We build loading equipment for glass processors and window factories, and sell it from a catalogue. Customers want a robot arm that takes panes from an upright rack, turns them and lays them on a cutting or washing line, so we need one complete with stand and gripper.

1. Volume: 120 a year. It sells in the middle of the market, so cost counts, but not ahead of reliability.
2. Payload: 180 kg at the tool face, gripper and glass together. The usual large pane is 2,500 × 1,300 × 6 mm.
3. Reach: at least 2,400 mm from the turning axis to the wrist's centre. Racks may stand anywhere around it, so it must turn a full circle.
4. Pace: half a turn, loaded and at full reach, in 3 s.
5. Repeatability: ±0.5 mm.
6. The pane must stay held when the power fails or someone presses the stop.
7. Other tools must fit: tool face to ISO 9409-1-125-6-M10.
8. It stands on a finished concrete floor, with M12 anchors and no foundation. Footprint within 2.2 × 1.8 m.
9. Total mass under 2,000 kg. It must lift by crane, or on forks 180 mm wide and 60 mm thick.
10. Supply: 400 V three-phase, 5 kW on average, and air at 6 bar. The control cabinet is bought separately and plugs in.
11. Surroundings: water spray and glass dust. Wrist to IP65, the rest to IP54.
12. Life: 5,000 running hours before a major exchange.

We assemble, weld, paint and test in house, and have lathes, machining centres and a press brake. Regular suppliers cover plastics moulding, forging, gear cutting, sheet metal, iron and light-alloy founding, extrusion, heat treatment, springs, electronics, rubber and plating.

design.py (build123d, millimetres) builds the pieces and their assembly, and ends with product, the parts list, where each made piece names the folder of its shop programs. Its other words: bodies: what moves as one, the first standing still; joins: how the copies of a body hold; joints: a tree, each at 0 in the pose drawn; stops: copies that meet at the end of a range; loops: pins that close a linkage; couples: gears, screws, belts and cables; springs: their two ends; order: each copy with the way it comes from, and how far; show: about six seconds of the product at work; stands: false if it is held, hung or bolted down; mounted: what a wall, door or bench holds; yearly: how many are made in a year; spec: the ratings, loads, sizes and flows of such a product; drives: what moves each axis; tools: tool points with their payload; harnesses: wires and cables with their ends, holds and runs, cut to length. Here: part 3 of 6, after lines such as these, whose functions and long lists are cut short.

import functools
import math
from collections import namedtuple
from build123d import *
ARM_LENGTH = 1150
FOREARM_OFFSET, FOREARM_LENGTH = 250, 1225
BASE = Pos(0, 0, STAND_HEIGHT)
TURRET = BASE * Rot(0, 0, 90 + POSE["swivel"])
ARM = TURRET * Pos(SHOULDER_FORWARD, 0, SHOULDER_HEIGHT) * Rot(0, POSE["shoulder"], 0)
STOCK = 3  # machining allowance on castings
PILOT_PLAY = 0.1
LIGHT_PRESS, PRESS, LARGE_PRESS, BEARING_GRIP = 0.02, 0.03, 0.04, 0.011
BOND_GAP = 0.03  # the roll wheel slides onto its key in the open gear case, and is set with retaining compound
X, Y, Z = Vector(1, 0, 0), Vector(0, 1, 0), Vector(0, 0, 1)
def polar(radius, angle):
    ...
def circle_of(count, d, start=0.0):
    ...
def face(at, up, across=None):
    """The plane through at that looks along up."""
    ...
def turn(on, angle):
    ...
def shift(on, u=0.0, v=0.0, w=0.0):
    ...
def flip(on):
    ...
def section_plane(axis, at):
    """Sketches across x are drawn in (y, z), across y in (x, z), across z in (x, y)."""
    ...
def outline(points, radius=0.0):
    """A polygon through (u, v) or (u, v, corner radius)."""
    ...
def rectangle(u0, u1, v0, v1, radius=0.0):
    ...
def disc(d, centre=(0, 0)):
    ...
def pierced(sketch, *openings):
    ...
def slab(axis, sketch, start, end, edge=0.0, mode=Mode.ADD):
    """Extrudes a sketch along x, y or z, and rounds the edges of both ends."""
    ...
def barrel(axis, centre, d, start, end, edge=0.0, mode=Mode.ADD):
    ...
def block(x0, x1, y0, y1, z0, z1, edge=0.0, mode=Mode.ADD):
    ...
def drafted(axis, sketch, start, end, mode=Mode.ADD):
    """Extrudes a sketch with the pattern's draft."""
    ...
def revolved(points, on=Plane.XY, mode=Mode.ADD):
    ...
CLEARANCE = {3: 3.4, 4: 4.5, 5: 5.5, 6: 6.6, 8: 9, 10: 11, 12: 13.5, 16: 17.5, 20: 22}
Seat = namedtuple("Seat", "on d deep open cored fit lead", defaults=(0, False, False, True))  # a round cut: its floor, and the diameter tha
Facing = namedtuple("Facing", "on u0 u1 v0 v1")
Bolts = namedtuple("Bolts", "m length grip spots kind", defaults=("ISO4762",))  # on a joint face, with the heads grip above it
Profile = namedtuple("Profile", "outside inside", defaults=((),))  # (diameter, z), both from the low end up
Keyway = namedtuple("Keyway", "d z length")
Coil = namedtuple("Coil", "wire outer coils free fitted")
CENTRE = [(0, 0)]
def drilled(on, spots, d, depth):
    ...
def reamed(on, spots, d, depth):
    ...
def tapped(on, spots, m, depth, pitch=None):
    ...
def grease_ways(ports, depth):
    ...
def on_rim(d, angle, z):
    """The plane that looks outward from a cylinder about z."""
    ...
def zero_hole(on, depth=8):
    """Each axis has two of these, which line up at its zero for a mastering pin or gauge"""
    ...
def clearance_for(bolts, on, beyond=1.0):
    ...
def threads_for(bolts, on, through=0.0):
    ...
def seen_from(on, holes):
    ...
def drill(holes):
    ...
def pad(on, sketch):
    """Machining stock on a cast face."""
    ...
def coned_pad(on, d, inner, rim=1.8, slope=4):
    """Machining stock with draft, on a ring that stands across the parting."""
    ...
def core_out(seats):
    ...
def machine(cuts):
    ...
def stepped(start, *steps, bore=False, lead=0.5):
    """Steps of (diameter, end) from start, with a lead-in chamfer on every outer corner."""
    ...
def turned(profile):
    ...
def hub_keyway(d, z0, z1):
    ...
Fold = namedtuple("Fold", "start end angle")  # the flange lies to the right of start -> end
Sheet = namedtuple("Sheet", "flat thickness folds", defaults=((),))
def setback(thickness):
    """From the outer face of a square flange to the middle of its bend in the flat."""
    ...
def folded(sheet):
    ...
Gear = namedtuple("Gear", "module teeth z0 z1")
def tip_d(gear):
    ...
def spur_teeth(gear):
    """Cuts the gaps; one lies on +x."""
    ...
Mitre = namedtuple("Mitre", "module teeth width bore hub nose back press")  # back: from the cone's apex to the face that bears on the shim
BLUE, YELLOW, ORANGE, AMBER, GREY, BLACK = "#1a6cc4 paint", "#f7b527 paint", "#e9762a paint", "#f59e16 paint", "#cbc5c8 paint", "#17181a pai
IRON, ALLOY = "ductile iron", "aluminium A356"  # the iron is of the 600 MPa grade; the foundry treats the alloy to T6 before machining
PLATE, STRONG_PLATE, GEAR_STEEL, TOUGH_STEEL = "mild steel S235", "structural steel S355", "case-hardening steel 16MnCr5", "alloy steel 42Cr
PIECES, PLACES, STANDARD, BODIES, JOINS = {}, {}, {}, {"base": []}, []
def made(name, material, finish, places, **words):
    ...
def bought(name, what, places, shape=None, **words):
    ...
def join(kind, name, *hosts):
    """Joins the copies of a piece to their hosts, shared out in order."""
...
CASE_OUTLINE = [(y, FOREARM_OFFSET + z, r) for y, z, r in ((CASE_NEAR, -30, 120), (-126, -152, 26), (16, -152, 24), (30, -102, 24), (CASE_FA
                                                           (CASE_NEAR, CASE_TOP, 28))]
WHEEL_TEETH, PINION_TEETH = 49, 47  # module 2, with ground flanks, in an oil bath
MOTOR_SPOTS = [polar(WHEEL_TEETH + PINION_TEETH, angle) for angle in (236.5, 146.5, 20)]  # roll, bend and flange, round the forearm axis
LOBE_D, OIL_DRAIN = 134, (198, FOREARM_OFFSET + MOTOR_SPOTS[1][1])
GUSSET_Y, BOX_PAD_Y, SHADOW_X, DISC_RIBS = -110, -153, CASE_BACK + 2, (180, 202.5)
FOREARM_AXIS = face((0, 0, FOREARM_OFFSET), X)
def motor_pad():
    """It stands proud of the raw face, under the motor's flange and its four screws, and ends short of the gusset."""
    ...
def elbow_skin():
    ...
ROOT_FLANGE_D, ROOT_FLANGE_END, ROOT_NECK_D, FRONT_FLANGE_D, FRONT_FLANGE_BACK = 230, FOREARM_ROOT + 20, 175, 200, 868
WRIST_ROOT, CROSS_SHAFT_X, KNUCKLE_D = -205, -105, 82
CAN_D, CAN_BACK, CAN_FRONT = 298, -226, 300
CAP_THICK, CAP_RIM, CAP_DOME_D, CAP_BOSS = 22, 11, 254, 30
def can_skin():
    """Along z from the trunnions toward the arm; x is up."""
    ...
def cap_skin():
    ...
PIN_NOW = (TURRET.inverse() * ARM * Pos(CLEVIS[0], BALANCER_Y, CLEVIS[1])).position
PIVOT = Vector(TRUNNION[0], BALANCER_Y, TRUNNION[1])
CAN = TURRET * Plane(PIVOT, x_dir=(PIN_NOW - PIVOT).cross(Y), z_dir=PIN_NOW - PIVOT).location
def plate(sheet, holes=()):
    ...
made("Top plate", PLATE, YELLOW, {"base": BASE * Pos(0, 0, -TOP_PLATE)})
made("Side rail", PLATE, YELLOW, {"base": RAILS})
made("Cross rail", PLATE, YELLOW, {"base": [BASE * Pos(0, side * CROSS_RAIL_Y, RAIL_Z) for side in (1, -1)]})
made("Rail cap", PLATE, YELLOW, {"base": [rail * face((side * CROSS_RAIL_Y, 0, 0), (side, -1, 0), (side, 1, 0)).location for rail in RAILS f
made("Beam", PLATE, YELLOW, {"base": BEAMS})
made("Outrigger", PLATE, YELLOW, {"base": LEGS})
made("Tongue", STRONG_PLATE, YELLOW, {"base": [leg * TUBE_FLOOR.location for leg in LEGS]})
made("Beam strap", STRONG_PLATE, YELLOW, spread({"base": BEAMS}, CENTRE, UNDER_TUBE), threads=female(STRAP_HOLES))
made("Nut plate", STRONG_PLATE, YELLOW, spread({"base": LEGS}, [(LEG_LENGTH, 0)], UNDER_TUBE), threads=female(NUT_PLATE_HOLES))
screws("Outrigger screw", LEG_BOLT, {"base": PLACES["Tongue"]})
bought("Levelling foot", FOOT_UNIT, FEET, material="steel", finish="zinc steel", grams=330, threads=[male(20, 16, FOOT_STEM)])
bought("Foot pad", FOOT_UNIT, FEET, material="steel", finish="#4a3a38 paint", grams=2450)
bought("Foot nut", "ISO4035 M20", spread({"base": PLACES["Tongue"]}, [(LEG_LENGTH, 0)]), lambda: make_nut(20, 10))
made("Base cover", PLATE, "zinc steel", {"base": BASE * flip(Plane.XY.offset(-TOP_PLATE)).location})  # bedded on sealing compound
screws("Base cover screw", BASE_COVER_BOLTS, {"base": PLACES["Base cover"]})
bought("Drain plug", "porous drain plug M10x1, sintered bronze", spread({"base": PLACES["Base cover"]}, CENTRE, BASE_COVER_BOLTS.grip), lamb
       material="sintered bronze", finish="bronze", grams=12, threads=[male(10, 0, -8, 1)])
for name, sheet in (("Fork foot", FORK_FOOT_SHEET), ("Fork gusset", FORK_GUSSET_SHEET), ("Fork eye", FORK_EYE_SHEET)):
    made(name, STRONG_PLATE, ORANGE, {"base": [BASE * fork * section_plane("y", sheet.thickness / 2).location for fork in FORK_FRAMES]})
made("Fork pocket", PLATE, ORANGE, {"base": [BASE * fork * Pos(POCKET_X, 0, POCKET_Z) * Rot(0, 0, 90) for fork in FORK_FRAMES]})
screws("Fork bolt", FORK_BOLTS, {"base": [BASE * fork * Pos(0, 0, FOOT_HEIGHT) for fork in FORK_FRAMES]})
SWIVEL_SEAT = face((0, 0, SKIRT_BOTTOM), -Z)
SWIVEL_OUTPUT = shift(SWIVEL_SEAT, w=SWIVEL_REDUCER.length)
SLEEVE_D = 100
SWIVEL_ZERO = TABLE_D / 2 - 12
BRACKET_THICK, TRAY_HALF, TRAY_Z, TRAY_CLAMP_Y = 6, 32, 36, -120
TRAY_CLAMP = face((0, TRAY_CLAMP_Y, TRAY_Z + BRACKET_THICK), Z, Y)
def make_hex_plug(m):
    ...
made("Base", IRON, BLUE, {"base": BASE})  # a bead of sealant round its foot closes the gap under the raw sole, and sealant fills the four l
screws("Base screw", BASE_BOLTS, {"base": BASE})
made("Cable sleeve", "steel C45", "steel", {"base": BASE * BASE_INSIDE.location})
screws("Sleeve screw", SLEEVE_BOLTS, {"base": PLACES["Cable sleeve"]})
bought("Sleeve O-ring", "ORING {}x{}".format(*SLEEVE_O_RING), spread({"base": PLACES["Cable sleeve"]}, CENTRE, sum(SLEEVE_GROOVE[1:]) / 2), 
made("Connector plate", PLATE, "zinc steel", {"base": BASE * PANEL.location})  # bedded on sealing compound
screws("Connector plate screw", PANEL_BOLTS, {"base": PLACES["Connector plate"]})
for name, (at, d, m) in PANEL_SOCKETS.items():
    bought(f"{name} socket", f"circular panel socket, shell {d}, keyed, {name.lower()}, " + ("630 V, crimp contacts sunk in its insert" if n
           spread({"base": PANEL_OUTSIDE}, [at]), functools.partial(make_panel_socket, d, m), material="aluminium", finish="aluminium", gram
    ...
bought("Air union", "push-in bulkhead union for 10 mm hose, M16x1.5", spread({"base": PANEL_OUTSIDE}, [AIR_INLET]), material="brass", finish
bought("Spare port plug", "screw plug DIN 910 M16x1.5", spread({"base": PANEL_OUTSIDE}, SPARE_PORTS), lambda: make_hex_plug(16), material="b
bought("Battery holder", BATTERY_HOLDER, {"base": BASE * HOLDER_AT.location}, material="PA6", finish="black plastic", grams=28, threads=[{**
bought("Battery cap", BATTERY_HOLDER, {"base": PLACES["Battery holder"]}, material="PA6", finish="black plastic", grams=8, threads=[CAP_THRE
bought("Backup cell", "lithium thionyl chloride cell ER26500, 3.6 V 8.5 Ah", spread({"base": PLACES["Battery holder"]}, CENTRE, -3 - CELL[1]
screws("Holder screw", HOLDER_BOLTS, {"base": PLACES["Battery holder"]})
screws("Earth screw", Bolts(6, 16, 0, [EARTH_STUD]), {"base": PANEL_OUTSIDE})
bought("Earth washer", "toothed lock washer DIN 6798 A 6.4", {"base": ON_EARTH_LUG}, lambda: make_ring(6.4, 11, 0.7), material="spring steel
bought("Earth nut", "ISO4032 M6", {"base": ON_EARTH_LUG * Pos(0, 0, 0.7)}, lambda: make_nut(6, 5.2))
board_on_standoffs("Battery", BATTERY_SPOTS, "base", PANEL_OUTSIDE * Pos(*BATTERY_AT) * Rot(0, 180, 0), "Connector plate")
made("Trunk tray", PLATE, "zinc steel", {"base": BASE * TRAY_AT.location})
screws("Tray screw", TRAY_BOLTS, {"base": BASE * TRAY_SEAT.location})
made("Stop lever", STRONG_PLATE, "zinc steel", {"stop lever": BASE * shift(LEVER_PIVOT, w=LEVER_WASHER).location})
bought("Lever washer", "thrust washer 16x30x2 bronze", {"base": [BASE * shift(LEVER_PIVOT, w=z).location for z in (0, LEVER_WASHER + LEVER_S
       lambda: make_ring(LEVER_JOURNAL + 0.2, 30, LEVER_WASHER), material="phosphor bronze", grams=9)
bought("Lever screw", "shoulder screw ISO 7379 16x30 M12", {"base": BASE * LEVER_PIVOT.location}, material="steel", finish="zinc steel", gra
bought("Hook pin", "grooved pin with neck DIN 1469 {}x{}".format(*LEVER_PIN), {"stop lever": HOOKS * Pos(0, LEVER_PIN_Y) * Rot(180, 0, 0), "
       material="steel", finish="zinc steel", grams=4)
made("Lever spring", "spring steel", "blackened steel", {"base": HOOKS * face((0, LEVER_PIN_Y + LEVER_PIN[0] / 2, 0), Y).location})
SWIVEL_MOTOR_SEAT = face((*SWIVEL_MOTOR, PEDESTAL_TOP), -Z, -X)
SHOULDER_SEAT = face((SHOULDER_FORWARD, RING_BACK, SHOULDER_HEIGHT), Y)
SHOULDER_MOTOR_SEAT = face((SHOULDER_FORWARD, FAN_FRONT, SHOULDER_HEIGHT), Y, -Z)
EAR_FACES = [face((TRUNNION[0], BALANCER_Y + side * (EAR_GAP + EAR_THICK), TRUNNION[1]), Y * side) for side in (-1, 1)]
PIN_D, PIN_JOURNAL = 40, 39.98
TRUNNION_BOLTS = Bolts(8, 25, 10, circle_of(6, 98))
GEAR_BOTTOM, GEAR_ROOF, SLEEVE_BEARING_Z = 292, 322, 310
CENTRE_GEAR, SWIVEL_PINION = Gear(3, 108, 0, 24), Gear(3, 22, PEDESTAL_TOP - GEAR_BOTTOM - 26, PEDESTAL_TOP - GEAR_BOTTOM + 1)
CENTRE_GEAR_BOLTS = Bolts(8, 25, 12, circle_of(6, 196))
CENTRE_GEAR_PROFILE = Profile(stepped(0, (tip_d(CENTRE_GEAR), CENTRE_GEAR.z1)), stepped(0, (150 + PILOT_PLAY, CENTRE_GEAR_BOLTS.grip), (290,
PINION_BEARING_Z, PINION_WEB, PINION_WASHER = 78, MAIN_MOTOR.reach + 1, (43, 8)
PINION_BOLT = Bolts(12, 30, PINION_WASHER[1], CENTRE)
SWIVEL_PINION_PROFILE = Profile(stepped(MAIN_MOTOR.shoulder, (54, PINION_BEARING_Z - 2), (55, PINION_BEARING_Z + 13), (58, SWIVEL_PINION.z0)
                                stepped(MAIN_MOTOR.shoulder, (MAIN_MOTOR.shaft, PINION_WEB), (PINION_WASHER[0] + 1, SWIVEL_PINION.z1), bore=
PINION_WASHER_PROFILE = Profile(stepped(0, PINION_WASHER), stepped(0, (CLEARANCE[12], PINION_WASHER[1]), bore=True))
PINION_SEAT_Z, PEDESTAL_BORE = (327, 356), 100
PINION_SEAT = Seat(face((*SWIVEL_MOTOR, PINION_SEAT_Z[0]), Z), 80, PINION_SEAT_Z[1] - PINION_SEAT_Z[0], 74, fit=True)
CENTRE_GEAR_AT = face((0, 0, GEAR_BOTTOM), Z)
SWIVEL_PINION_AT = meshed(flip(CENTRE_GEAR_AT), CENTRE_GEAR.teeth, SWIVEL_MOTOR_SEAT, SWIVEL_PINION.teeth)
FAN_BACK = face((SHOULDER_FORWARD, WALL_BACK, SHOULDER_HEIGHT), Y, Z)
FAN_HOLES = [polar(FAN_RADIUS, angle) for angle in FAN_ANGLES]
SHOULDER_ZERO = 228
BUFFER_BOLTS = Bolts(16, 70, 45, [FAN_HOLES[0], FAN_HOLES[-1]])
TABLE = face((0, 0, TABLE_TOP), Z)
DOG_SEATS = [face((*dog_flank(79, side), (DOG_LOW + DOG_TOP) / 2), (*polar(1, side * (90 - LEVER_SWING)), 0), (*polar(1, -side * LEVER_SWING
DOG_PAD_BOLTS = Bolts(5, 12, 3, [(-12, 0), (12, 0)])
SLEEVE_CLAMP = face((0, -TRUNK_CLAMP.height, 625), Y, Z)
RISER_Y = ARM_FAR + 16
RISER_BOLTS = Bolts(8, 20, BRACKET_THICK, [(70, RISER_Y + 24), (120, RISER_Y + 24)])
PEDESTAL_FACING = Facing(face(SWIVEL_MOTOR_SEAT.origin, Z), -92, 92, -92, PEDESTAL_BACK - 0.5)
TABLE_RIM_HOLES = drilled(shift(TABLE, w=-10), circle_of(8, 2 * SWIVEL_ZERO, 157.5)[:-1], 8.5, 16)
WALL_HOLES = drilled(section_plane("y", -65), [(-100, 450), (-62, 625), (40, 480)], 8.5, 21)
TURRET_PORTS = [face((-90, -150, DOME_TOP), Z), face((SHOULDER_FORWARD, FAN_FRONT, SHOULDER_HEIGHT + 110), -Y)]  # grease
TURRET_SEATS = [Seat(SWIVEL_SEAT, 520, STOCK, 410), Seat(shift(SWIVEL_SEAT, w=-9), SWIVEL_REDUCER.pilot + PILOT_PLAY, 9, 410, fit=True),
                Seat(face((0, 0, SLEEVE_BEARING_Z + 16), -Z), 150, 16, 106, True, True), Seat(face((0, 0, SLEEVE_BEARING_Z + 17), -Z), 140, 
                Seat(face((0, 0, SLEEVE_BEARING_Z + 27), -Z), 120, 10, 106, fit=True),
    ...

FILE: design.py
TURRET_HOLES = [*threads_for(SWIVEL_REDUCER.case_bolts, SWIVEL_SEAT), *threads_for(SHOULDER_REDUCER.case_bolts, SHOULDER_SEAT),
                *threads_for(MAIN_MOTOR.bolts, flip(SWIVEL_MOTOR_SEAT)), *threads_for(MAIN_MOTOR.bolts, flip(SHOULDER_MOTOR_SEAT), 32),
                *[hole for ear in EAR_FACES for hole in threads_for(TRUNNION_BOLTS, ear)], *tapped(FAN_BACK, FAN_HOLES, 16, WALL_BACK - FAN_FRONT + 4),
                *[hole for seat in DOG_SEATS for hole in threads_for(DOG_PAD_BOLTS, seat)], *threads_for(RISER_BOLTS, TABLE, TABLE_TOP - TABLE_BOTTOM), *threads_for(clamp_bolts(TRUNK_CLAMP), SLEEVE_CLAMP),
                *tapped(shift(section_plane("y", GUARD_FRONT - 3), *SHOULDER), GUARD_BOSSES, 10, 20), *drilled(section_plane("y", FAN_FRONT + 7), [(360, 946)], 18, 24),
                *tapped(section_plane("y", FRAME_FRONT - 4), [(x, z) for x in ACCESSORY_PADS for z in (577, 627)], 12, 24), *tapped(shift(TABLE, w=10), [(267, -220), (303, -160)], 8, 16),
                *tapped(section_plane("y", FRAME_FRONT - 4), [(x, 694) for x in FRAME_BOSSES], 8, 14), *tapped(Plane.XY.offset(DOG_TOP + 30), [DOG_BOSS], 10, 18),
                *zero_hole(shift(TABLE, -SWIVEL_ZERO, 0, -10), 17), *zero_hole(shift(FAN_BACK, SHOULDER_ZERO), WALL_BACK - FAN_FRONT + 2), *grease_ways(TURRET_PORTS, 34)]


@functools.cache
def turret_casting():
    with BuildPart() as turret:
        add(turret_skin())
        slab("y", rectangle(-42, 42, SLEEVE_CLAMP.origin.Z - 20, SLEEVE_CLAMP.origin.Z + 20, 6), WALL_BACK - 4, SLEEVE_CLAMP.origin.Y)
        for on, sketch in ((SWIVEL_SEAT, disc(512)), (PEDESTAL_FACING.on, rectangle(-91, 91, -91, PEDESTAL_BACK - 1, 22)), (SHOULDER_SEAT, disc(400)), (flip(SHOULDER_MOTOR_SEAT), disc(246)),
                           *[(ear, disc(124)) for ear in EAR_FACES]):
            pad(on, sketch)
        revolved([(0, 250), (410, 250), (410, GEAR_ROOF - 8), (394, GEAR_ROOF), (180, GEAR_ROOF), (174, SLEEVE_BEARING_Z), (106, SLEEVE_BEARING_Z), (106, 366, 12), (0, 366)], mode=Mode.SUBTRACT)
        revolved([(0, GEAR_BOTTOM - 7), *stepped(GEAR_BOTTOM - 7, (84, PINION_SEAT_Z[0] + 1), (PINION_SEAT.open, PINION_SEAT_Z[1]), (PEDESTAL_BORE, PEDESTAL_TOP + 5), lead=0), (0, PEDESTAL_TOP + 5)],
                 shift(Plane.XY, *SWIVEL_MOTOR), Mode.SUBTRACT)
        barrel("y", SHOULDER, 76, FAN_FRONT - 5, RING_BACK + 5, mode=Mode.SUBTRACT)
        slab("y", rectangle(CABLE_WINDOW[0] - 50, CABLE_WINDOW[0] + 50, CABLE_WINDOW[1] - 68, CABLE_WINDOW[1] + 48, 35), -100, -20, mode=Mode.SUBTRACT)
        core_out(TURRET_SEATS)
    return turret.part


def make_turret():
    with BuildPart() as turret:
        add(turret_casting())
        machine([*TURRET_SEATS, PINION_SEAT])
        drill(TURRET_HOLES + TABLE_RIM_HOLES + WALL_HOLES)
    return turret.part


def keyed_gear(profile, gear, bore, holes=()):
    with BuildPart() as wheel:
        turned(profile)
        spur_teeth(gear)
        hub_keyway(bore, profile.inside[0][1], profile.inside[-1][1])
        if holes:
            drill(holes)
    return wheel.part


def make_swivel_pinion():
    return keyed_gear(SWIVEL_PINION_PROFILE, SWIVEL_PINION, MAIN_MOTOR.shaft)


def make_pinion_washer():
    return lathe_piece(PINION_WASHER_PROFILE)


def make_centre_gear():
    with BuildPart() as gear:
        turned(CENTRE_GEAR_PROFILE)
        spur_teeth(CENTRE_GEAR)
        drill(clearance_for(CENTRE_GEAR_BOLTS, Plane.XY))
    return gear.part


SWIVEL_INPUT_HOLES = tapped(Plane.XY, CENTRE_GEAR_BOLTS.spots, 8, 15)


def make_swivel_input():
    collar = SKIRT_BOTTOM - GEAR_BOTTOM - 20
    journal = SLEEVE_BEARING_Z - GEAR_BOTTOM
    with BuildPart() as sleeve:
        turned(Profile(stepped(-100, (136, collar - 10), (144, collar), (136, -15), (216, 0), (150, 10), (128, journal), (120, journal + 16)), [(104, -100), (104, journal + 16)]))
        drill(SWIVEL_INPUT_HOLES)
    return sleeve.part


def make_dog_pad(size=DOG_PAD):
    length, height, thick = size
    with BuildPart() as dog_pad:
        slab("z", rectangle(-length / 2, length / 2, -height / 2, height / 2, 3), 0, thick)
        machine([Seat(shift(Plane.XY, *spot, DOG_PAD_BOLTS.grip), 9.5, thick) for spot in DOG_PAD_BOLTS.spots])
        drill(clearance_for(DOG_PAD_BOLTS, Plane.XY))
    return dog_pad.part


# The riser holds the harness below the shoulder; its flat is drawn in the turret's (x, z)
RISER_CLAMP = face((205, RISER_Y, 465), Y, (0.5, 0, 0.866))
RISER_AT = section_plane("y", RISER_Y)
RISER_FOLD = TABLE_TOP + setback(BRACKET_THICK)
RISER_SHEET = Sheet(outline([(50, RISER_FOLD - 42, 5), (140, RISER_FOLD - 42, 5), (140, 365, 10), (262, 455, 8), (178, 515, 8), (50, 365, 10)]), BRACKET_THICK,
                    [Fold((50, RISER_FOLD), (140, RISER_FOLD), -90)])
RISER_HOLES = seen_from(RISER_AT, clearance_for(RISER_BOLTS, TABLE) + threads_for(clamp_bolts(ARM_CLAMP), RISER_CLAMP, BRACKET_THICK))


def make_cable_riser():
    return plate(RISER_SHEET, RISER_HOLES)


made("Turret", IRON, BLUE, {"turret": TURRET})
reducer("Swivel", SWIVEL_REDUCER, {"turret": TURRET * SWIVEL_SEAT.location}, {"base": BASE * SWIVEL_SEAT.location}, {"centre gear": TURRET * CENTRE_GEAR_AT.location}, make_swivel_input)
PIECES["Swivel reducer input"]["threads"] = female(SWIVEL_INPUT_HOLES)
screws("Swivel hub screw", SWIVEL_REDUCER.hub_bolts, {"base": BASE * SWIVEL_OUTPUT.location})
diamond_pin("Swivel", SWIVEL_REDUCER, 30, "base")
bought("Deck O-ring", f"ORING {DECK_O_RING}x{O_RING_CORD}", spread({"base": BASE * SWIVEL_OUTPUT.location}, CENTRE, -0.4 * O_RING_CORD), lambda: make_o_ring(DECK_O_RING, O_RING_CORD))
made("Centre gear", GEAR_STEEL, "steel", {"centre gear": TURRET * CENTRE_GEAR_AT.location})
screws("Centre gear screw", CENTRE_GEAR_BOLTS, {"centre gear": PLACES["Centre gear"]})
ball_bearings("Centre bearing", "6824", [(TURRET * Pos(0, 0, SLEEVE_BEARING_Z), "centre gear", "Swivel reducer input", "turret", "Turret")])
lip_seal("Sleeve seal", SLEEVE_D, 120, 10, {"turret": TURRET * face((0, 0, SLEEVE_BEARING_Z + 27), -Z).location}, "Turret")
servo("Swivel", LONG_MOTOR, "turret", TURRET * turn(SWIVEL_MOTOR_SEAT, 180).location, TURRET * SWIVEL_PINION_AT.location)
made("Swivel pinion", GEAR_STEEL, "steel", {"swivel rotor": PLACES["Swivel rotor"]})
made("Pinion washer", "steel C45", "steel", spread({"swivel rotor": PLACES["Swivel rotor"]}, CENTRE, PINION_WEB))
screws("Swivel gear screw", PINION_BOLT, {"swivel rotor": PLACES["Pinion washer"]})
ball_bearings("Pinion bearing", "6911", [(PLACES["Swivel rotor"][0] * Pos(0, 0, PINION_BEARING_Z), "swivel rotor", "Swivel pinion", "turret", "Turret")], sliding=True)
bought("Dog pad", "stop pad {}x{}x{}, urethane on a steel back".format(*DOG_PAD), {"turret": [TURRET * seat.location for seat in DOG_SEATS]}, material="steel", finish=BLUE, grams=45)
screws("Dog screw", DOG_PAD_BOLTS, {"turret": PLACES["Dog pad"]})
bought("Shoulder buffer", "stop buffer 44x45, urethane on a steel bush", spread({"turret": TURRET * FAN_BACK.location}, BUFFER_BOLTS.spots), lambda: make_ring(16.5, 44, BUFFER_BOLTS.grip),
       material="steel", finish="black rubber", grams=180)
screws("Buffer screw", BUFFER_BOLTS, {"turret": TURRET * FAN_BACK.location})
made("Cable riser", PLATE, BLUE, {"turret": TURRET * RISER_AT.location})
screws("Riser screw", RISER_BOLTS, {"turret": TURRET * TABLE.location})
clamps("Trunk clamp", TRUNK_CLAMP, {"base": BASE * TRAY_CLAMP.location, "turret": TURRET * SLEEVE_CLAMP.location})

# ---------------------------------------------------------------- lower arm and shoulder drive

ARM_WALL, BACK_WALL, HUB_OPENING = 12, 9, 230
# The windows open the box that the swivel twists, so the near wall swells inward from the round one up to the elbow's hub; its inside is drawn in (y, z)
WINDOW_WALL, SWELL_FOOT = 22, 730
ARM_INSIDE = [(ARM_NEAR + ARM_WALL, -200), (ARM_NEAR + ARM_WALL, SWELL_FOOT, 60), (ARM_NEAR + WINDOW_WALL, SWELL_FOOT + 40, 60), (ARM_NEAR + WINDOW_WALL, 842, 150),
              (ARM_NEAR_TOP + WINDOW_WALL, 925, 60), (ARM_NEAR_TOP + WINDOW_WALL, ARM_LENGTH + 200), (ARM_FAR, ARM_LENGTH + 200), (ARM_FAR, -200)]
ARM_HUBS = [face((0, SHOULDER_HUB_Y, 0), Y), face((0, ELBOW_HUB_Y, ARM_LENGTH), Y)]
HUB_COVERS = [face((0, HUB_COVER_Y, z), Y) for z in (0, ARM_LENGTH)]
HUB_COVER_BOLTS = Bolts(6, 12, 3, circle_of(6, 246), "ISO7380")
HUB_COVER_SHEET = Sheet(pierced(disc(262), *[disc(CLEARANCE[6], spot) for spot in HUB_COVER_BOLTS.spots]), HUB_COVER_BOLTS.grip)
ARM_CLAMPS = [face((0, ARM_FAR, z), Y, Z) for z in (330, 590, 850)]
ARM_WINDOWS = [rectangle(-85, 28, 822, 945, 22), disc(56, (-36, 748))]

CLEVIS_FACE = face((CLEVIS[0], BALANCER_Y + CLEVIS_HALF - 2, CLEVIS[1]), Y)
CLEVIS_BOLTS = Bolts(6, 20, 8, circle_of(3, 58, 60))
ARM_SEATS = [*[seat for hub in ARM_HUBS for seat in (Seat(flip(hub), 296 if hub is ARM_HUBS[0] else 258, STOCK, 80), Seat(shift(flip(hub), w=-6), SHOULDER_REDUCER.spigot + PILOT_PLAY, 6, 80, fit=True))],
             *[Seat(cover, 264, STOCK, HUB_OPENING) for cover in HUB_COVERS], *[Seat(shift(hub, w=MAIN_HUB_BOLTS.grip), 198, STOCK, 80) for hub in ARM_HUBS],
             Seat(CLEVIS_FACE, 74, 2), Seat(shift(CLEVIS_FACE, w=1 - 2 * CLEVIS_HALF), PIN_D, 2 * CLEVIS_HALF - 1, fit=True)]
# tooling holes
HUB_TOOLING_HOLES = [hole for hub in ARM_HUBS for hole in drilled(shift(flip(hub), w=STOCK), circle_of(4, 216)[1:], 8.5, MAIN_HUB_BOLTS.grip + STOCK)]
BACK_TOOLING_HOLES = drilled(face((0, ARM_FAR, 0), Y), [(-36, -748), (-55, -915), (0, -915)], 8.5, BACK_WALL + 1)
HUB_DOWEL_HOLES = [hole for hub in ARM_HUBS for hole in reamed(flip(hub), DOWEL_SPOT, 12.03, 17)]
ARM_HOLES = [*threads_for(CLEVIS_BOLTS, CLEVIS_FACE), *[hole for hub in ARM_HUBS for hole in clearance_for(MAIN_HUB_BOLTS, hub)],
             *zero_hole(face((0, HORN_FOOT_Y, SHOULDER_ZERO), -Y)), *zero_hole(face((0, ELBOW_HORN_Y, ARM_LENGTH - ELBOW_ZERO), -Y)),
             *[hole for cover in HUB_COVERS for hole in threads_for(HUB_COVER_BOLTS, cover, BACK_WALL + 3)], *[hole for on in ARM_CLAMPS for hole in threads_for(clamp_bolts(ARM_CLAMP), on, BACK_WALL)]]


@functools.cache
def arm_room():
    with BuildPart() as room:
        slab("y", outline([(-154, -154, 150), (154, -154, 150), (146, 330, 900), (66, 900, 400), (136, 1102, 180), (136, ARM_LENGTH + 136, 132), (-134, ARM_LENGTH + 136, 132),
                           (-154, 860, 900), (-108, 230, 400), (-154, 48, 180)]), ARM_NEAR, ARM_FAR - BACK_WALL)
        slab("x", outline(ARM_INSIDE), -250, 250, mode=Mode.INTERSECT)
        fillet(room.edges() - room.edges().filter_by(Axis.X) - room.edges().filter_by(Axis.Y), 8)
        add(horn(ARM_WALL))
        slab("y", outline([(-21, 230), (16, 230), (16, 274), (-5, 274), (-21, 256)], 5), HORN_FOOT_Y + 16, ARM_NEAR + 18)
        for hub, cover in zip(ARM_HUBS, HUB_COVERS):
            revolved([(80, 0), (250, 0), (240, MAIN_HUB_BOLTS.grip - 1), (196, MAIN_HUB_BOLTS.grip - 1), (196, MAIN_HUB_BOLTS.grip + STOCK), (80, MAIN_HUB_BOLTS.grip + STOCK)], hub, Mode.SUBTRACT)
            add(Solid.make_cylinder(40, 60, shift(hub, w=-STOCK - 5)))
            add(Solid.make_cylinder(HUB_OPENING / 2, 35, shift(cover, w=-27)))
        for window in ARM_WINDOWS:
            slab("y", window, ARM_NEAR - 10, ARM_PARTING - 5)
    return room.part


def clevis_slot():
    with BuildPart() as slot:
        block(-290, -120, BALANCER_Y - CLEVIS_GAP, BALANCER_Y + CLEVIS_GAP, -110, 58)
        slab("y", outline([(-171.5, 100), (-171.5, -171.5, 166), (0, -171.5), (0, 100)]), 100, 300, mode=Mode.SUBTRACT)
    return slot.part


def arm_pattern():
    with BuildPart() as pattern:
        add(arm_skin())
        for on, d in zip([*map(flip, ARM_HUBS), *HUB_COVERS], (290, 252, 258, 258)):
            pad(on, disc(d))
    return pattern.part


def make_lower_arm():
    with BuildPart() as arm:
        add(arm_pattern())
        add(arm_room(), mode=Mode.SUBTRACT)
        add(clevis_slot(), mode=Mode.SUBTRACT)
        machine(ARM_SEATS)
        drill(ARM_HOLES + HUB_DOWEL_HOLES + HUB_TOOLING_HOLES + BACK_TOOLING_HOLES)
    return arm.part


def make_hub_cover():
    return plate(HUB_COVER_SHEET)


made("Lower arm", IRON, BLUE, {"lower arm": ARM})
servo("Shoulder", MAIN_MOTOR, "turret", TURRET * SHOULDER_MOTOR_SEAT.location)
reducer("Shoulder", SHOULDER_REDUCER, {"turret": TURRET * SHOULDER_SEAT.location}, {"lower arm": ARM * shift(ARM_HUBS[0], w=-SHOULDER_REDUCER.length).location},
        {"shoulder rotor": PLACES["Shoulder rotor"]}, make_input_gear)
screws("Shoulder gear screw", INPUT_BOLT, spread({"shoulder rotor": PLACES["Shoulder rotor"]}, CENTRE, MAIN_MOTOR.reach))
screws("Shoulder hub screw", MAIN_HUB_BOLTS, {"lower arm": ARM * ARM_HUBS[0].location})
diamond_pin("Shoulder", SHOULDER_REDUCER, 30, "lower arm")
made("Hub cover", PLATE, BLUE, {"lower arm": [ARM * cover.location for cover in HUB_COVERS]})
screws("Hub cover screw", HUB_COVER_BOLTS, {"lower arm": PLACES["Hub cover"]})

# ---------------------------------------------------------------- balancer: the rod draws three nested springs against the can's front wall

CAN_BORE, CAN_WALL_Z, BUSH_D, BUSH_LENGTH, ROD_D = 254, 275, 50, 95, 40
EYE_Z = round((PIN_NOW - PIVOT).length, 2)
EYE_SHANK, ROD_LENGTH, PISTON_THICK = 90, 526, 22
PISTON_Z = EYE_Z - EYE_SHANK - ROD_LENGTH
SPRING_ROOM = CAN_WALL_Z - PISTON_Z
# They are wound right, left, right, with their ends ground flat, and are shot-peened. Each stands on a step of its own, centred on the piston and in the can.
SPRING_STEP, SPRING_WIRE = 8, "51CrV4, ground bar, hardened and tempered to 1500 MPa"
OUTER_SPRING, MIDDLE_SPRING, INNER_SPRING = Coil(22, 246, 6.5, 560, SPRING_ROOM), Coil(19, 196, 8, 535, SPRING_ROOM), Coil(16, 152, 10.25, 515, SPRING_ROOM)
CAN_MOUTH, CAN_NOSE = face((0, 0, CAN_BACK), -Z), face((0, 0, CAN_FRONT), Z)
CAP_BOLTS = Bolts(8, 25, CAP_RIM, circle_of(8, 274, 22.5))
# With the clevis pin drawn the springs push on the cap, and need 107 to run out. Two opposite studs let it back that far; their nuts are slackened last.
# The rod eye is unscrewed before that, or it stops at the bush after 25, with about 5 kN still in the springs
CAP_STUD_SPOTS, CAP_STUD_LENGTH, CAP_STUD_DEPTH = CAP_BOLTS.spots[2::4], 150, 14
JACK_HOLE = tapped(Plane.XY.offset(CAP_BOSS), CENTRE, 16, CAP_BOSS + 3, 1.5)  # a screw in it holds the rod out while the clevis pin is fitted or drawn
CAN_BOSSES = [face((0, side * (EAR_GAP - 2), 0), Y * side) for side in (-1, 1)]
CAN_ENDS = [Seat(CAN_MOUTH, 300, STOCK, CAN_BORE), Seat(CAN_NOSE, 84, STOCK, BUSH_D - 2 * STOCK), Seat(shift(CAN_NOSE, w=-BUSH_LENGTH - 4), BUSH_D, BUSH_LENGTH + 4, BUSH_D, True, True)]
CAN_PIVOTS = [Seat(shift(boss, w=-20), 47, 20, fit=True) for boss in CAN_BOSSES]
ROD_THREADS = [male(24, -PISTON_THICK - 26, -PISTON_THICK + 1), male(24, ROD_LENGTH + 38, ROD_LENGTH + 7)]
ROD_PROFILE = Profile(stepped(-PISTON_THICK - 26, (24, 0), (ROD_D, ROD_LENGTH), (24, ROD_LENGTH + 38), lead=1.5))
ROD_RELIEFS = [(20, -PISTON_THICK + 1, -PISTON_THICK + 7), (20, ROD_LENGTH + 1, ROD_LENGTH + 7)]
PISTON_STEPS = [(coil.outer - 2 * coil.wire - 2, k * SPRING_STEP) for k, coil in enumerate((OUTER_SPRING, MIDDLE_SPRING, INNER_SPRING))]
PISTON_PROFILE = Profile(stepped(-PISTON_THICK, (248, -SPRING_STEP), *PISTON_STEPS, lead=1), stepped(-PISTON_THICK, (24.1, 0), (ROD_D + 0.1, 2 * SPRING_STEP), bore=True))
CAN_STEPS = [(coil.outer + 3, CAN_WALL_Z + k * SPRING_STEP) for coil, step in ((OUTER_SPRING, -1), (MIDDLE_SPRING, 0), (INNER_SPRING, 1)) for k in (step - 1, step)]
BUSH_COLLAR, WIPER = (66, 23), (ROD_D, 50, 7)
BUSH_PROFILE = Profile(stepped(-BUSH_LENGTH, (BUSH_D + 0.08, 0), BUSH_COLLAR, lead=1),  # pressing closes the bore by 0.07
                       stepped(-BUSH_LENGTH, (ROD_D + 0.15, BUSH_COLLAR[1] - WIPER[2]), (WIPER[1], BUSH_COLLAR[1]), bore=True))
# A nipple greases the bush. One in each pin feeds its needles: the trunnions' from the closed end, the eye's through a cross hole.
BUSH_PORT, TRUNNION_PORT, CLEVIS_PORT = on_rim(BUSH_COLLAR[0], 0, 8), Plane.XY.offset(22), Plane.XY.offset(CLEVIS_BOLTS.grip)
BUSH_HOLES = grease_ways([BUSH_PORT], 16)
TRUNNION_PIN_HOLES = clearance_for(TRUNNION_BOLTS, Plane.XY) + grease_ways([TRUNNION_PORT], EAR_THICK + 45)
CLEVIS_PIN_HOLES = clearance_for(CLEVIS_BOLTS, Plane.XY) + grease_ways([CLEVIS_PORT], CLEVIS_HALF + 10) + drilled(on_rim(PIN_D, 90, 2 - CLEVIS_HALF), CENTRE, 3, PIN_D / 2)
TRUNNION_PIN_PROFILE = Profile(stepped(-EAR_THICK - 21.8, (PIN_JOURNAL, 0), (118, TRUNNION_BOLTS.grip), (76, 22), lead=1))
CLEVIS_PIN_PROFILE = Profile(stepped(2 - 2 * CLEVIS_HALF, (PIN_JOURNAL, 0), (72, CLEVIS_BOLTS.grip), lead=1))
EYE_WIDTH = 40
EYE_SHEET = Sheet(outline([(-EYE_SHANK, -27, 4), (-25, -39, 30), (39, -39, 38), (39, 39, 38), (-25, 39, 30), (-EYE_SHANK, 27, 4)]), EYE_WIDTH)
EYE_SEATS = [Seat(Plane.XY.offset(-1), 50, EYE_WIDTH + 1, fit=True)]
EYE_HOLES = tapped(face((-EYE_SHANK, 0, EYE_WIDTH / 2), -X), CENTRE, 24, 43)


@functools.cache
def can_casting():
    with BuildPart() as can:
        add(can_skin())
        coned_pad(CAN_MOUTH, CAN_D, CAN_BORE - 2)
        coned_pad(CAN_NOSE, 80, BUSH_D - 2 * STOCK)
        revolved([(0, CAN_BACK - 10), (CAN_BORE, CAN_BACK - 10), (CAN_BORE, CAN_WALL_Z - 3 * SPRING_STEP), *CAN_STEPS, (110, CAN_WALL_Z + SPRING_STEP, 4),
                  (84, CAN_FRONT - BUSH_LENGTH, 4), (0, CAN_FRONT - BUSH_LENGTH)], mode=Mode.SUBTRACT)
        core_out(CAN_ENDS)
    return can.part


def make_balancer_can():
    with BuildPart() as can:
        add(can_casting())
        machine(CAN_ENDS + CAN_PIVOTS)
        drill(threads_for(CAP_BOLTS, CAN_MOUTH))
    return can.part


def cap_casting():
    with BuildPart() as cap:
        add(cap_skin())
        pad(flip(Plane.XY), disc(CAN_D))
    return cap.part


def make_balancer_cap():
    with BuildPart() as cap:
        add(cap_skin())
        drill(clearance_for(CAP_BOLTS, Plane.XY) + JACK_HOLE)
    return cap.part


def relieve(grooves):
    for d, z0, z1 in grooves:
        slab("z", pierced(disc(d + 6), disc(d)), z0, z1, mode=Mode.SUBTRACT)


def lathe_piece(profile, holes=(), reliefs=()):
    with BuildPart() as piece:
        turned(profile)
        relieve(reliefs)
        if holes:
            drill(holes)
    return piece.part


def make_balancer_rod():
    return lathe_piece(ROD_PROFILE, reliefs=ROD_RELIEFS)


def make_piston():
    return lathe_piece(PISTON_PROFILE)


def make_rod_bush():
    return lathe_piece(BUSH_PROFILE, BUSH_HOLES)


def make_trunnion_pin():
    return lathe_piece(TRUNNION_PIN_PROFILE, TRUNNION_PIN_HOLES)


def make_clevis_pin():
    return lathe_piece(CLEVIS_PIN_PROFILE, CLEVIS_PIN_HOLES)


def make_rod_eye():
    with BuildPart() as eye:
        folded(EYE_SHEET)
        machine(EYE_SEATS)
        drill(EYE_HOLES)
    return eye.part


def make_coil(coil):
    return make_ring(coil.outer - 2 * coil.wire, coil.outer, coil.fitted)


def make_outer_spring():
    return make_coil(OUTER_SPRING)


def make_middle_spring():
    return make_coil(MIDDLE_SPRING)


def make_inner_spring():
    return make_coil(INNER_SPRING)


PISTON_AT = CAN * Pos(0, 0, PISTON_Z)
EYE_AT = CAN * face((0, -EYE_WIDTH / 2, EYE_Z), Y, Z).location
made("Balancer can", IRON, BLUE, {"balancer": CAN})
made("Balancer cap", IRON, BLUE, {"balancer": CAN * CAN_MOUTH.location})
screws("Cap screw", CAP_BOLTS._replace(spots=[spot for spot in CAP_BOLTS.spots if spot not in CAP_STUD_SPOTS]), {"balancer": PLACES["Balancer cap"]})
bought("Cap stud", f"threaded stud M8x{CAP_STUD_LENGTH}, class 8.8", spread({"balancer": PLACES["Balancer cap"]}, CAP_STUD_SPOTS, -CAP_STUD_DEPTH), lambda: make_dowel(8, CAP_STUD_LENGTH),
       material="steel", finish="zinc steel", grams=48, threads=[male(8, 0, CAP_STUD_LENGTH)])
bought("Cap nut", "ISO4032 M8", spread({"balancer": PLACES["Balancer cap"]}, CAP_STUD_SPOTS, CAP_RIM), lambda: make_nut(8, 6.8))
join("glue", "Cap stud", "Balancer can")  # permanent threadlocker, so a stud stays when its nut is slackened
bought("Jack plug", "screw plug DIN 910 M16x1.5", spread({"balancer": PLACES["Balancer cap"]}, CENTRE, CAP_BOSS), lambda: make_hex_plug(16), material="steel", finish=BLUE, grams=36, threads=[male(16, 0, -12, 1.5)])
made("Rod bush", "phosphor bronze", "bronze", {"balancer": CAN * CAN_NOSE.location})
join("press", "Rod bush", "Balancer can")
slim_seal("Rod wiper", "rod wiper", *WIPER, {"balancer": CAN * shift(CAN_NOSE, w=BUSH_COLLAR[1] - WIPER[2]).location}, "Rod bush")
needle_bearings("Trunnion bearing", "HK4018-RS, sealed on its outer side,", PIN_D, 47, 18, 41, {"balancer": [CAN * seat.on.location for seat in CAN_PIVOTS]}, "Balancer can")
made("Outer spring", "spring steel", "blackened steel", {"balancer": PISTON_AT * Pos(0, 0, -SPRING_STEP)})
made("Middle spring", "spring steel", "blackened steel", {"balancer": PISTON_AT})
made("Inner spring", "spring steel", "blackened steel", {"balancer": PISTON_AT * Pos(0, 0, SPRING_STEP)})
made("Balancer rod", "hardened shaft steel", "chrome", {"balancer rod": PISTON_AT}, threads=ROD_THREADS)
made("Piston", "steel C45", "steel", {"balancer rod": PISTON_AT})
bought("Piston nut", "ISO4032 M24", {"balancer rod": PISTON_AT * Pos(0, 0, -PISTON_THICK - 21.5)}, lambda: make_nut(24, 21.5))
made("Rod eye", "steel C45", "blackened steel", {"balancer rod": EYE_AT}, threads=female(EYE_HOLES))
needle_bearings("Eye bearing", "NK40/30", PIN_D, 50, 30, 125, {"balancer rod": EYE_AT * Pos(0, 0, 5)}, "Rod eye")
slim_seal("Eye seal", "sealing ring G", PIN_D, 50, 4, {"balancer rod": [EYE_AT * Pos(0, 0, z) for z in (1, 35)]}, "Rod eye")
made("Trunnion pin", GEAR_STEEL, BLUE, {"turret": [TURRET * ear.location for ear in EAR_FACES]})
screws("Trunnion screw", TRUNNION_BOLTS, {"turret": PLACES["Trunnion pin"]})
made("Clevis pin", GEAR_STEEL, "blackened steel", {"lower arm": ARM * CLEVIS_FACE.location})
screws("Clevis screw", CLEVIS_BOLTS, {"lower arm": PLACES["Clevis pin"]})
bought("Grease nipple", "grease nipple DIN 71412 A M10x1", {"turret": [pin * TRUNNION_PORT.location for pin in PLACES["Trunnion pin"]], "lower arm": PLACES["Clevis pin"][0] * CLEVIS_PORT.location,
                                                           "balancer": PLACES["Rod bush"][0] * BUSH_PORT.location}, material="steel", finish="zinc steel", grams=7, threads=[male(10, 0, -5.5, 1)])

# ---------------------------------------------------------------- elbow housing and the three wrist drives

ELBOW_SEAT, ELBOW_MOTOR_SEAT = face((0, DISC_BACK, 0), Y), face((0, ELBOW_MOTOR_Y, 0), Y, -X)
CASE_MOUTH, FOREARM_SEAT = shift(FOREARM_AXIS, w=CASE_BACK), shift(FOREARM_AXIS, w=FOREARM_ROOT)
MOTOR_PLATE_THICK, GEAR_WIDTH, GEAR_ROOM_END = 12, 12, 225
MOTOR_PLATE_AT = shift(CASE_MOUTH, w=-MOTOR_PLATE_THICK)
# axis: motor's place round the forearm axis, x of its gears, diameter of its shaft
WRIST_DRIVES = {"Roll": (MOTOR_SPOTS[0], 206, 45), "Bend": (MOTOR_SPOTS[1], 192, 30), "Flange": (MOTOR_SPOTS[2], 178, 15)}
MOTOR_PLATE_BOLTS = Bolts(6, 25, MOTOR_PLATE_THICK, [(y, -z) for y, z in ((5, 112), (-133, -28), (-124, -99), (92, -42), (134, -42), (60, 107))])
PLATE_DOWELS = [(-128, -56), (112, -50)]
FOREARM_WASHER, FOREARM_DOWEL = (13, 20, 2), [polar(103, 90)]
FOREARM_BOLTS = Bolts(12, 45, ROOT_FLANGE_END - FOREARM_ROOT + FOREARM_WASHER[2], circle_of(10, 206))
FOREARM_PILOT, OUTER_BEARING_X, SHAFT_WAY = 160, 226, 52
OUTER_BEARING_FLOAT = 1  # the roll reducer locates the outer shaft; its rear bearing slides in the seat as the aluminium forearm warms and cools
CASE_SEAL_SEAT = flip(shift(FOREARM_AXIS, w=OUTER_BEARING_X + 21 + OUTER_BEARING_FLOAT))
BOX_AT = shift(section_plane("y", BOX_PAD_Y), 282, 246)
BOX_BOLTS = Bolts(6, 12, 1.5, [(u, v) for u in (-42, 0) for v in (-40, 48)], "ISO7380")
VALVE_AT = face((212, -85, FOREARM_OFFSET + CASE_TOP), Z)
VALVE_PLATE_BOLTS = Bolts(6, 16, BRACKET_THICK, [(-14, 55), (10, 55)], "ISO7380")
STAY_AT = face((0, CASE_FAR, 0), Y)
STAY_BOLTS = Bolts(6, 16, BRACKET_THICK, [(222, -236), (222, -322)])
ELBOW_CLAMP = face((60, ARM_FAR, 235), Y, (0.259, 0, 0.966))
GUSSET_CLAMP = face((140, GUSSET_Y, 20), -Y, -Z)
# The reducer's grease inlet, and the gear case's oil drain and filler
ELBOW_PORTS = [face((-112, ELBOW_MOTOR_Y, 0), -Y), face((OIL_DRAIN[0], CASE_NEAR, OIL_DRAIN[1]), -Y), face((214, -6, FOREARM_OFFSET + CASE_TOP), Z)]
# No cutter passes the disc, so the case's mouth is cast back in its shadow
DISC_SHADOW = outline([(ELBOW_MOTOR_Y, -210), (DISC_BACK, -210), (DISC_BACK, 206), (DISC_FRONT + 2, 206), (26, 168), (ELBOW_MOTOR_Y, 134)])
ELBOW_SEATS = [Seat(ELBOW_SEAT, 414, STOCK, 290), Seat(shift(ELBOW_SEAT, w=-25), ELBOW_REDUCER.pilot + PILOT_PLAY, 25, 76, True, True),
               Facing(flip(ELBOW_MOTOR_SEAT), -MOTOR_PAD_FRONT - 1, MOTOR_PAD_D / 2 + 1, -MOTOR_PAD_D / 2, MOTOR_PAD_D / 2),
               Seat(shift(flip(ELBOW_MOTOR_SEAT), w=-5), MAIN_MOTOR.pilot + PILOT_PLAY, 5, 76, fit=True),
               Seat(flip(shift(FOREARM_AXIS, w=OUTER_BEARING_X + 12 + OUTER_BEARING_FLOAT)), 68, 13 + OUTER_BEARING_FLOAT, SHAFT_WAY, fit=True), Seat(CASE_SEAL_SEAT, 62, 9, SHAFT_WAY, fit=True),
               Seat(FOREARM_SEAT, 234, STOCK, 150), Seat(shift(FOREARM_SEAT, w=-7), FOREARM_PILOT + PILOT_PLAY, 7, 150, fit=True)]
ELBOW_HOLES = [*threads_for(ELBOW_REDUCER.case_bolts, ELBOW_SEAT, DISC_BACK - DISC_FRONT), *threads_for(MAIN_MOTOR.bolts, flip(ELBOW_MOTOR_SEAT)),
               *threads_for(MOTOR_PLATE_BOLTS, flip(CASE_MOUTH)), *reamed(flip(CASE_MOUTH), [(y, -z) for y, z in PLATE_DOWELS], 8, 10), *threads_for(FOREARM_BOLTS, FOREARM_SEAT),
               *threads_for(BOX_BOLTS, BOX_AT), *threads_for(VALVE_PLATE_BOLTS, VALVE_AT), *threads_for(STAY_BOLTS, STAY_AT), *threads_for(clamp_bolts(BRANCH_CLAMP), GUSSET_CLAMP, 14),
               *reamed(FOREARM_SEAT, FOREARM_DOWEL, 10, 14), *zero_hole(shift(ELBOW_SEAT, 0, ELBOW_ZERO), DISC_BACK - DISC_FRONT + 2), *grease_ways(ELBOW_PORTS, 44)]
# They drain the box, and hold the casting while its mouth is faced; each starts on a flat boss
DRAIN_BOSSES = [face(at, X) for at in ((210, -58, -26), (210, -30, -26), (193, -44, -52))]
BOX_DRAINS = [hole for boss in DRAIN_BOSSES for hole in drilled(boss, CENTRE, 8.5, 32)]
# The motor plate counts z from its joint face toward the motors. Its web is cast thin, with pads under the motors, the screws and the inner shaft's bearing.
PLATE_JOINT, PLATE_BACK, PLATE_WEB = flip(Plane.XY), Plane.XY.offset(MOTOR_PLATE_THICK), 9
PLATE_MOTORS = [(y, -z) for y, z in MOTOR_SPOTS]
MOTOR_PLATE_FACES = [Facing(on, CASE_NEAR - 2, CASE_FAR + 2, -154, 154) for on in (PLATE_JOINT, PLATE_BACK)]
MOTOR_PLATE_SEATS = [*[Seat(shift(PLATE_JOINT, *spot, -MOTOR_PLATE_THICK - 0.5), WRIST_MOTOR.pilot + PILOT_PLAY, MOTOR_PLATE_THICK + 0.5, WRIST_MOTOR.pilot - 8, fit=True, lead=False) for spot in MOTOR_SPOTS],
                     Seat(shift(PLATE_JOINT, w=-8), 28, 8, fit=True), Seat(shift(PLATE_JOINT, w=-9), 22, 1)]
MOTOR_PLATE_HOLES = [*clearance_for(MOTOR_PLATE_BOLTS, Plane.XY), *reamed(PLATE_JOINT, PLATE_DOWELS, 8.03, MOTOR_PLATE_THICK + 2),
                     *[hole for spot in PLATE_MOTORS for hole in threads_for(WRIST_MOTOR.bolts, shift(PLATE_BACK, *spot), MOTOR_PLATE_THICK)]]


def haunch():
    """It ties the disc's rim to the gear case, in a wide round under the motor plate's sloping edge"""
    return Solid.make_loft([(section_plane("y", y) * outline([(100, top), (SHADOW_X, top, 32), (SHADOW_X, 195), (200, 195), (200, 70), (150, 66), (100, 24)])).outer_wire()
                            for y, top in ((33, 120), (DISC_BACK - 4, 141))], ruled=True)

@functools.cache
def elbow_casting():
    with BuildPart() as housing:
        add(elbow_skin())
        for on, sketch in ((ELBOW_SEAT, disc(410)), (section_plane("y", ELBOW_MOTOR_Y), motor_pad()), (FOREARM_SEAT, disc(230))):
            pad(on, sketch)
        slab("x", outline(CASE_OUTLINE), CASE_BACK - STOCK, CASE_BACK)
        slab("x", (Face(DISC_SHADOW.outer_wire().offset_2d(8)) & outline([(-20, 90), (24, 90), (24, 118), (100, 118), (100, 250), (-20, 250)])).face(), CASE_BACK - STOCK, SHADOW_X, mode=Mode.SUBTRACT)
        add(haunch())
        add([Solid.make_cylinder(9, 15, flip(boss)) for boss in DRAIN_BOSSES])
        for y, z in [*MOTOR_SPOTS, (0, 0)]:
            barrel("x", (y, FOREARM_OFFSET + z), 106, CASE_BACK - STOCK - 1, GEAR_ROOM_END, mode=Mode.SUBTRACT)
        for y, z, d, start, stop in ((8, 70, 56, CASE_BACK - 4, 240), (-78, -16, 58, CASE_BACK - 4, GEAR_ROOM_END), (-52, -10, 50, CASE_BACK - 4, GEAR_ROOM_END),
                                     (63, -47, 30, 190, 262)):  # heavy places are cored out
            barrel("x", (y, FOREARM_OFFSET + z), d, start, stop, mode=Mode.SUBTRACT)
        revolved([(0, 220), (SHAFT_WAY, 220), (SHAFT_WAY, 254), (150, 254, 12), (150, FOREARM_ROOT + 5), (0, FOREARM_ROOT + 5)], FOREARM_AXIS, Mode.SUBTRACT)
        barrel("y", (0, 0), 76, ELBOW_MOTOR_Y - 5, DISC_BACK, mode=Mode.SUBTRACT)
        core_out(ELBOW_SEATS)
    return housing.part


def make_elbow_housing():
    with BuildPart() as housing:
        add(elbow_casting())
        slab("x", outline(CASE_OUTLINE), CASE_BACK - STOCK, CASE_BACK, mode=Mode.SUBTRACT)
        machine(ELBOW_SEATS)
        drill(ELBOW_HOLES + BOX_DRAINS)
    return housing.part


@functools.cache
def motor_plate_casting():
    top = MOTOR_PLATE_THICK + STOCK
    with BuildPart() as motor_plate:
        drafted("z", outline([(y, FOREARM_OFFSET - z, r) for y, z, r in CASE_OUTLINE]), -STOCK, PLATE_WEB)
        fillet(motor_plate.edges().group_by(Axis.Z)[-1], 6)
        for spot in PLATE_MOTORS:
            drafted("z", Pos(*spot) * rectangle(-62, 62, -62, 62, 12), 2, top)
        for spot in MOTOR_PLATE_BOLTS.spots:  # each screw's boss runs into the nearest pad
            toward = Vector(min(PLATE_MOTORS, key=lambda motor: math.dist(motor, spot))) - Vector(spot)
            drafted("z", Pos(*spot) * Rot(0, 0, math.degrees(math.atan2(toward.Y, toward.X))) * rectangle(-8, 45, -8, 8, 8), 2, top)
        drafted("z", disc(80), 2, top)
        for spot in PLATE_MOTORS:
            drafted("z", disc(WRIST_MOTOR.pilot - 2 * STOCK, spot), top, -STOCK, Mode.SUBTRACT)
    return motor_plate.part


def make_motor_plate():
    with BuildPart() as motor_plate:
        add(motor_plate_casting())
        machine(MOTOR_PLATE_FACES + MOTOR_PLATE_SEATS)
        drill(MOTOR_PLATE_HOLES)
    return motor_plate.part


# The dog lies with a milled face on the reducer's flange, under five of its screws, and carries a pad on each end
ELBOW_DOG_AT = shift(ELBOW_SEAT, w=ELBOW_REDUCER.case_bolts.grip - STOCK)
ELBOW_DOG_ENDS = [-ELBOW_DOG_ANGLE + side * ELBOW_DOG_HALF for side in (-1, 1)]
ELBOW_DOG_SHEET = Sheet(sector(ELBOW_PAD[0] + 6, *ELBOW_DOG_ENDS), 60)
ELBOW_DOG_BOLTS = Bolts(10, 80, 60, [spot for spot in ELBOW_REDUCER.case_bolts.spots if Vector(spot).get_angle(Vector(polar(1, -ELBOW_DOG_ANGLE))) < ELBOW_DOG_HALF])
ELBOW_DOG_HOLES = seen_from(ELBOW_DOG_AT, clearance_for(ELBOW_DOG_BOLTS, ELBOW_SEAT, 1 - ELBOW_REDUCER.case_bolts.grip))
ELBOW_DOG_FACE = Facing(flip(Plane.XY.offset(STOCK)), -140, 190, 65, 210)
ELBOW_DOG_SEATS = [Seat(hole.on, 17.5, ELBOW_DOG_SHEET.thickness - hole.on.origin.Z) for hole in ELBOW_DOG_HOLES]
ELBOW_PAD_SEATS = [face((*polar(ELBOW_STOP_RADIUS, angle), ELBOW_HORN_Y + ELBOW_PAD[1] / 2 - ELBOW_DOG_AT.origin.Y), (*polar(1, angle + quarter), 0), (*polar(1, angle), 0))
                   for angle, quarter in zip(ELBOW_DOG_ENDS, (-90, 90))]
ELBOW_PAD_HOLES = [hole for seat in ELBOW_PAD_SEATS for hole in threads_for(DOG_PAD_BOLTS, seat)]


def make_elbow_dog():
    with BuildPart() as dog:
        folded(ELBOW_DOG_SHEET)
        machine([ELBOW_DOG_FACE, *ELBOW_DOG_SEATS])
        drill(ELBOW_DOG_HOLES + ELBOW_PAD_HOLES)
    return dog.part


def pinion_screw(axis):
    return SetScrew(6, 8, WRIST_MOTOR.shaft, 38, 36 if axis == "Flange" else 17)


def motor_pinion(axis):
    """Profile, teeth, bore and cross hole, measured from the motor's flange; the nearest pinion has its hub beyond the teeth."""
    start, screw = WRIST_DRIVES[axis][1] - CASE_BACK + MOTOR_PLATE_THICK, pinion_screw(axis)
    gear = Gear(2, PINION_TEETH, start, start + GEAR_WIDTH)
    outside = stepped(WRIST_MOTOR.shoulder, (screw.hub, gear.z0), (tip_d(gear), gear.z1), *([(screw.hub, screw.z + 8)] if screw.z > gear.z1 else []))
    return Profile(outside, stepped(WRIST_MOTOR.shoulder, (screw.bore, outside[-1][1]), bore=True)), gear, screw.bore, set_screw_hole(screw)


def shaft_wheel(axis):
    _, x, bore = WRIST_DRIVES[axis]
    gear = Gear(2, WHEEL_TEETH, 0, GEAR_WIDTH)
    outside = stepped(0, (tip_d(gear), GEAR_WIDTH), *([(58, OUTER_BEARING_X - x - 2), (52, OUTER_BEARING_X - x)] if axis == "Roll" else []))
    return Profile(outside, stepped(0, (bore + BOND_GAP if axis == "Roll" else bore - PRESS, outside[-1][1]), bore=True)), gear, bore


def make_roll_pinion():
    return keyed_gear(*motor_pinion("Roll"))


def make_bend_pinion():
    return keyed_gear(*motor_pinion("Bend"))


def make_flange_pinion():
    return keyed_gear(*motor_pinion("Flange"))


def make_roll_wheel():
    return keyed_gear(*shaft_wheel("Roll"))


def make_bend_wheel():
    return keyed_gear(*shaft_wheel("Bend"))


def make_flange_wheel():
    return keyed_gear(*shaft_wheel("Flange"))


# Concentric shafts of ground shafting; z counts from the elbow axis
# seats: their diameter and their depths at rear and front; noses: the length of the 1 in 2 lead-in at each end
Shaft = namedtuple("Shaft", "d bore start end keyways noses seats")
APEX_X, SHIM, THRUST_BEARING = FOREARM_LENGTH + CROSS_SHAFT_X, 1, (15, 28, 4)
# The flange's last pair passes 30 N m at the rated torque and 56 at the peak: 230 and 430 MPa at the root, 900 and 1,240 MPa on the flank.
# The small pair passes 12 and 23 N m: 260 and 490 MPa at the root, 1,020 and 1,400 MPa on the flank.
BEND_MITRE, MIDDLE_MITRE = Mitre(2, 27, 8.5, 17, 28, 22.6, 43, LIGHT_PRESS), Mitre(2, 27, 8.5, 30, 44, 40, 57, 0)
SMALL_MITRE, FLANGE_MITRE = Mitre(2, 18, 8, 15, 26, 25, 27, LIGHT_PRESS), Mitre(2.5, 21, 12, 20, 32, 30, 43, PRESS)
SMALL_MITRE_KEY = Keyway(SMALL_MITRE.bore, 22, 10)
# The outer shaft is pressed into its reducer on the bench. Each shaft passes its seal nose first, in sight and with the keyway taped; the key follows.
OUTER_SHAFT = Shaft(45, 35, 205, 930, [Keyway(45, 214, 10), Keyway(45, 912, 10)], (3, 2), (37, 50, 0))
MIDDLE_SHAFT = Shaft(30, 20, 191, APEX_X - SMALL_MITRE.back - THRUST_BEARING[2], [Keyway(30, 198, 10), Keyway(30, APEX_X - 42, 16)], (1, 3), (21, 40, 63))
INNER_SHAFT = Shaft(15, 0, CASE_BACK - 7.5, APEX_X - 14, [Keyway(15, 184, 10), Keyway(15, APEX_X - SMALL_MITRE_KEY.z, 10)], (1, 3), (0, 0, 0))
DRAW_HOLE = tapped(Plane.XY.offset(INNER_SHAFT.end), CENTRE, 5, 10)  # a screw in it draws the small mitre gear on


def shaft_ends(shaft):
    """Each end's plane, which looks outward, with the length of its nose and the depth of its seat."""
    return zip((face((0, 0, shaft.start), -Z), face((0, 0, shaft.end), Z)), shaft.noses, shaft.seats[1:])
